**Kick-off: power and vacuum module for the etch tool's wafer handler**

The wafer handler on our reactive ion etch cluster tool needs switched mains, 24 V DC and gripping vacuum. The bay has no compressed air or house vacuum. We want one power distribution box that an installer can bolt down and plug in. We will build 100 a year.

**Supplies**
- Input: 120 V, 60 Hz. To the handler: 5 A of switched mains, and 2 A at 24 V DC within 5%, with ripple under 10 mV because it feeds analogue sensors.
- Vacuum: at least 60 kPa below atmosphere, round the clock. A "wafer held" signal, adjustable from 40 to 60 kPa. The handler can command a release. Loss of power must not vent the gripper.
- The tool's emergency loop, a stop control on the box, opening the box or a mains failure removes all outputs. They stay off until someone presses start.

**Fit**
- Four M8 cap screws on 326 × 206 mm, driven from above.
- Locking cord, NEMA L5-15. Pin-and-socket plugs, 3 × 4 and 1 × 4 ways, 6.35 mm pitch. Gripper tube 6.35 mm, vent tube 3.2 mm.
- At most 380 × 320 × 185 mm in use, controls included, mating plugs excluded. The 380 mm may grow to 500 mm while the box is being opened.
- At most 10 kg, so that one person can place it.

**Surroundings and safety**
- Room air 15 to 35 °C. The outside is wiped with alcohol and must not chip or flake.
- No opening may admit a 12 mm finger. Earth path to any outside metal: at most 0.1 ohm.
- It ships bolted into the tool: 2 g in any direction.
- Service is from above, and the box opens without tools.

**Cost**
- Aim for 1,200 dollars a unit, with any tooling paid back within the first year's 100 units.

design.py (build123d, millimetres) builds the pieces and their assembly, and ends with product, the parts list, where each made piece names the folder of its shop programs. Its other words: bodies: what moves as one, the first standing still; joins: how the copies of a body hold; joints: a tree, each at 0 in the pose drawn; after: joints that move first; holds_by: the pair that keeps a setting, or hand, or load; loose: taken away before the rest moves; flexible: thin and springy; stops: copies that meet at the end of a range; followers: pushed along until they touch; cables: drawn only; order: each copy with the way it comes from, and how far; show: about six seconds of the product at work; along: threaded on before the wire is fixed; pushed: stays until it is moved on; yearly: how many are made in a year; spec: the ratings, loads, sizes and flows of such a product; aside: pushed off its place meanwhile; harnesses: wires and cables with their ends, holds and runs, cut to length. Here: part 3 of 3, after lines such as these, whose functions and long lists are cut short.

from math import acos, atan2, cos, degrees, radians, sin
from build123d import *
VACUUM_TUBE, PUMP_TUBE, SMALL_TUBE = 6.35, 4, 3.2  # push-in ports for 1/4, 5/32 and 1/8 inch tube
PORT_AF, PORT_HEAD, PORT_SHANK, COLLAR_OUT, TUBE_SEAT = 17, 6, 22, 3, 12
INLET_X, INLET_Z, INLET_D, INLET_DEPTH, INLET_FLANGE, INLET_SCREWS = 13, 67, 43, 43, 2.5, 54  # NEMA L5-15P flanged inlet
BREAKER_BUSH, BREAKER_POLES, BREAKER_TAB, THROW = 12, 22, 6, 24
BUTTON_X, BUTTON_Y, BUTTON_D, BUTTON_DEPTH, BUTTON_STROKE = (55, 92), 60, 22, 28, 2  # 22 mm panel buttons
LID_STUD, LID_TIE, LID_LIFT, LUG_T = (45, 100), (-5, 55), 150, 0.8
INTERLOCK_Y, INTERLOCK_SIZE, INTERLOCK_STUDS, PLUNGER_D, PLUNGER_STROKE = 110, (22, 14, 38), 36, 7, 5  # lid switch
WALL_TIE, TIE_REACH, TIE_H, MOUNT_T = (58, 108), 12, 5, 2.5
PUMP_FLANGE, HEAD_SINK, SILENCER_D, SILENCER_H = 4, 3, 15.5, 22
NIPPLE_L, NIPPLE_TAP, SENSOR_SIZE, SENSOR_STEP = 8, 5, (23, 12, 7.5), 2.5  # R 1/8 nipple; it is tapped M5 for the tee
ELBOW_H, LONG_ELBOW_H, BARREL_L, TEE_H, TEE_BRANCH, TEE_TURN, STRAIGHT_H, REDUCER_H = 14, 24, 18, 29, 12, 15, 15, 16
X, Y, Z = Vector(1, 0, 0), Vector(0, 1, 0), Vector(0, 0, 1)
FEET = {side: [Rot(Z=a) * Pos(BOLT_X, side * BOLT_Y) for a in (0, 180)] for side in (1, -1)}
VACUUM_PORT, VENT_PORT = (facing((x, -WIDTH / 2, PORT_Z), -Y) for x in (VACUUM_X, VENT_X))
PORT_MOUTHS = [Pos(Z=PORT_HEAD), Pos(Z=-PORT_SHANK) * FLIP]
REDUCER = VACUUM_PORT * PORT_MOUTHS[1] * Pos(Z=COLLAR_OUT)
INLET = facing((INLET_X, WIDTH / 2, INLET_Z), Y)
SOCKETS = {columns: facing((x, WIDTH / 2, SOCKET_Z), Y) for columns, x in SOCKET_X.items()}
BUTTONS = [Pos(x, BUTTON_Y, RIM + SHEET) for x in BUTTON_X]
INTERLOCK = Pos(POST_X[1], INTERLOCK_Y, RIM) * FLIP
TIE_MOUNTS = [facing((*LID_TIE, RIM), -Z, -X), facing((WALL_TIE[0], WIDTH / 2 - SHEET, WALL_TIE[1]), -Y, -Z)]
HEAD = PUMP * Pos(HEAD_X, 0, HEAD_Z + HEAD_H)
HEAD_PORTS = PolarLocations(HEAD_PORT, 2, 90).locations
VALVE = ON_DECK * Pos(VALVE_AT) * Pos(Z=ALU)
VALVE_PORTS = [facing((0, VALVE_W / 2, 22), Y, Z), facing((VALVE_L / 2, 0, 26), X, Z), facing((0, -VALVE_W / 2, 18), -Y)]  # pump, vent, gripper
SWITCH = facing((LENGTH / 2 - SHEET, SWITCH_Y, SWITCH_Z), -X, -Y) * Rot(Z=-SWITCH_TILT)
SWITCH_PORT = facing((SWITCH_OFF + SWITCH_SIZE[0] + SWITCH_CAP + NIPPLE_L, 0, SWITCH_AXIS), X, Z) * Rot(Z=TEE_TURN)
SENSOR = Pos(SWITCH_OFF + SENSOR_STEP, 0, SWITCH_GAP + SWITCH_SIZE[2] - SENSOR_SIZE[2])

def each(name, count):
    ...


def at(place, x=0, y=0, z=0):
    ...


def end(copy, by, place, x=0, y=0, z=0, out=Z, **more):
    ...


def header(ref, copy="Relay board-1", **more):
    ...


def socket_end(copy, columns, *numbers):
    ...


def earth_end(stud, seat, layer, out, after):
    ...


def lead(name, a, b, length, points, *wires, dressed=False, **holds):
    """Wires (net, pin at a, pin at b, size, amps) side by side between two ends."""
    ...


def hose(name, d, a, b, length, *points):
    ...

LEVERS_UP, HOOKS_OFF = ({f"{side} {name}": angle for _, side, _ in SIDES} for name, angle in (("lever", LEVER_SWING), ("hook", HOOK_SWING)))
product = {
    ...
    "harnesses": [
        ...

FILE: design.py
        {**lead("Switch cable", end("Switch sensor-1", "lead", SWITCH * SENSOR, z=SENSOR_SIZE[2] / 2, out=-X), header("J7"), 150, [[110, -14, 116], [60, -22, 104]]),
         "cables": [{"kind": "3x0.25 grey cable", "d": 3.4, "from": "a", "to": "b",
                     "cores": [["GND", "1", "1", "blue", 0.02], ["+12V", "2", "2", "brown", 0.02], ["VAC_OK", "3", "3", "black", 0.02]]}]},
        hose("Pump tube", PUMP_TUBE, end("Elbow-1", "fitting", HEAD * HEAD_PORTS[0], BARREL_L, 0, ELBOW_H, X),
             end("Elbow-2", "fitting", VALVE * VALVE_PORTS[0], BARREL_L, 0, ELBOW_H, X), 180, [-46, 10, 128], [-25, 52, 112]),
        hose("Vent tube", SMALL_TUBE, end("Long elbow-1", "fitting", VALVE * VALVE_PORTS[1], BARREL_L, 0, LONG_ELBOW_H, X),
             end("Vent collar-2", "fitting", VENT_PORT * PORT_MOUTHS[1], z=COLLAR_OUT), 140, [42, -5, 90], [43, -55, 80]),
        hose("Valve tube", SMALL_TUBE, end("Straight fitting-1", "fitting", VALVE * VALVE_PORTS[2], z=STRAIGHT_H),
             end("Tee-1", "fitting", SWITCH * SWITCH_PORT, z=TEE_H), 220, [6, -50, 46], [50, -102, 46], [105, -112, 40]),
        hose("Gripper tube", SMALL_TUBE, end("Tee-1", "fitting", SWITCH * SWITCH_PORT, BARREL_L, 0, TEE_BRANCH, X),
             end("Reducer-1", "fitting", REDUCER, z=REDUCER_H), 120, [85, -81, 65], [40, -66, 67]),
        # The lid's wires and its earth form one bundle, tied down on the wall and on the lid.
        {"name": "Control", "after": "Post screw, thread lock-2",
         "ends": {"board": header("J1"), "loop": socket_end("AC socket-1", 3, 1, 2), "outlet": socket_end("AC socket-1", 3, 9, 10),
                  **{name: end(f"{name} switch-1", "screw", place, 1 - BUTTON_D / 2, 0, 6 - BUTTON_DEPTH, -X, row=Y, pitch=4)
                     for name, place in zip(("Start", "Stop"), BUTTONS)},
                  "interlock": end("Lid switch-1", "screw", INTERLOCK, 0, INTERLOCK_SIZE[1] / 2, 20, Y, row=X, pitch=8),
                  "wall earth": earth_end("Weld stud-1", 2, 1, -X, "Seat washer-1"), "lid earth": earth_end("Weld stud-2", 3, 0, -X, "Seat washer-2")},
         "holds": {"lid": {"tie": "Tie mount-1", "at": at(TIE_MOUNTS[0], z=TIE_H + 3.6), "along": Y},
                   "wall": {"tie": "Tie mount-2", "at": at(TIE_MOUNTS[1], z=TIE_H + 3.6), "along": X}},
         "runs": [["board", 62, [74, 88, 84], "loop"], {"via": ["board", 58, [62, 88, 84], "outlet"], "cover": "sleeve"},
                  {"via": ["board", 100, [48, 84, 96], [36, 104, 104], "wall"], "cover": "white ties"},
                  ["wall earth", 148, [-54, 121, 99], [-36, 120, 109], [10, 120, 109], "wall"],
                  {"via": ["wall", 290, [84, 100, 110], [76, 50, 114], [60, -10, 122], [20, -25, 134], [-5, 15, 144], "lid"], "cover": "white ties"},
                  ["lid", 70, [15, 74, 136], "Start"], ["lid", 120, [20, 82, 134], [60, 80, 133], "Stop"],
                  ["lid", 53, [-14, 80, 138], "interlock"], ["lid", 80, [8, 92, 147], "lid earth"]],
         "wires": [["L_TOOL", "board.10", "outlet.9", "AWG16 600 V black", 5], ["N", "board.12", "outlet.10", "AWG16 600 V white", 5],
                   *[[net, a, b, "AWG20 600 V black", 0.1] for net, a, b in (
                       ("LOOP", "board.3", "loop.1"), ("EMO", "board.4", "loop.2"), ("EMO", "board.5", "Stop.1"), ("RUN", "Stop.2", "interlock.1"),
                       ("HOLD", "interlock.2", "Start.1"), ("HOLD", "board.1", "Start.1"), ("PULL", "board.6", "Start.2"))],
                   ["GND", "board.2", "Start.3", "AWG20 600 V white", 0.02], ["PE", "wall earth.1", "lid earth.1", "AWG16 green-yellow", 0]]},
    ],
    "show": [
        {"move": {"breaker": THROW}, "seconds": 0.5}, {"move": {"start": BUTTON_STROKE}, "seconds": 0.3}, {"light": True, "seconds": 0.1},
        {"move": {"start": 0}, "seconds": 0.3}, {"move": {"pump": 1440}, "seconds": 1.5, "steady": True},
        {"move": {"stop": BUTTON_STROKE}, "seconds": 0.3}, {"light": False, "seconds": 0.1}, {"move": {"stop": 0, "breaker": 0}, "seconds": 0.5},
        {"move": LEVERS_UP, "seconds": 1}, {"move": HOOKS_OFF, "seconds": 0.5}, {"move": {"lid": LID_LIFT}, "seconds": 1.5},
    ],
    "spec": {
        "size": [344, 282, 165], "grams": 8600, "volts": 120, "watts": 170, "ip": 20, "range_c": [15, 35], "rpm": 3200,
        "ambient": 60,  # the air inside, with 100 W lost in the box in the warmest room
        "mates": [["Foot-1", "M8 clearance hole", at(FEET[1][0]), -Z],
                  ["Vacuum collar-1", "push-in 6.35", at(VACUUM_PORT, z=PORT_HEAD + COLLAR_OUT), -Y],
                  ["Vent collar-1", "push-in 3.2", at(VENT_PORT, z=PORT_HEAD + COLLAR_OUT), -Y],
                  ["Mains inlet-1", "locking inlet L5-15P", at(INLET, z=INLET_FLANGE), Y],
                  ["AC socket-1", "pin-and-socket 3 x 4", at(SOCKETS[3]), Y], ["DC socket-1", "pin-and-socket 1 x 4", at(SOCKETS[1]), Y]],
        # 0.7 bar below the room. Without power the valve holds the grip (the first way); powered, it vents it (the second), never both
        "flows": [{"of": "air", "bar": 0.7, "in": at(VACUUM_PORT, z=PORT_HEAD), "out": at(HEAD * HEAD_PORTS[1], z=SILENCER_H / 2), "bore": 2},
                  {"of": "air", "bar": 0.7, "in": at(VENT_PORT, z=PORT_HEAD), "out": at(VACUUM_PORT, z=PORT_HEAD), "bore": 2}],
        "vacuum": ["Pump head-1", *each("Elbow", 2), "Solenoid valve-1", "Straight fitting-1", "Tee-1", "Vacuum switch-1", "Reducer-1", "Vacuum port-1"],
        "meets": ["air"], "mbar": 300,
    },
}
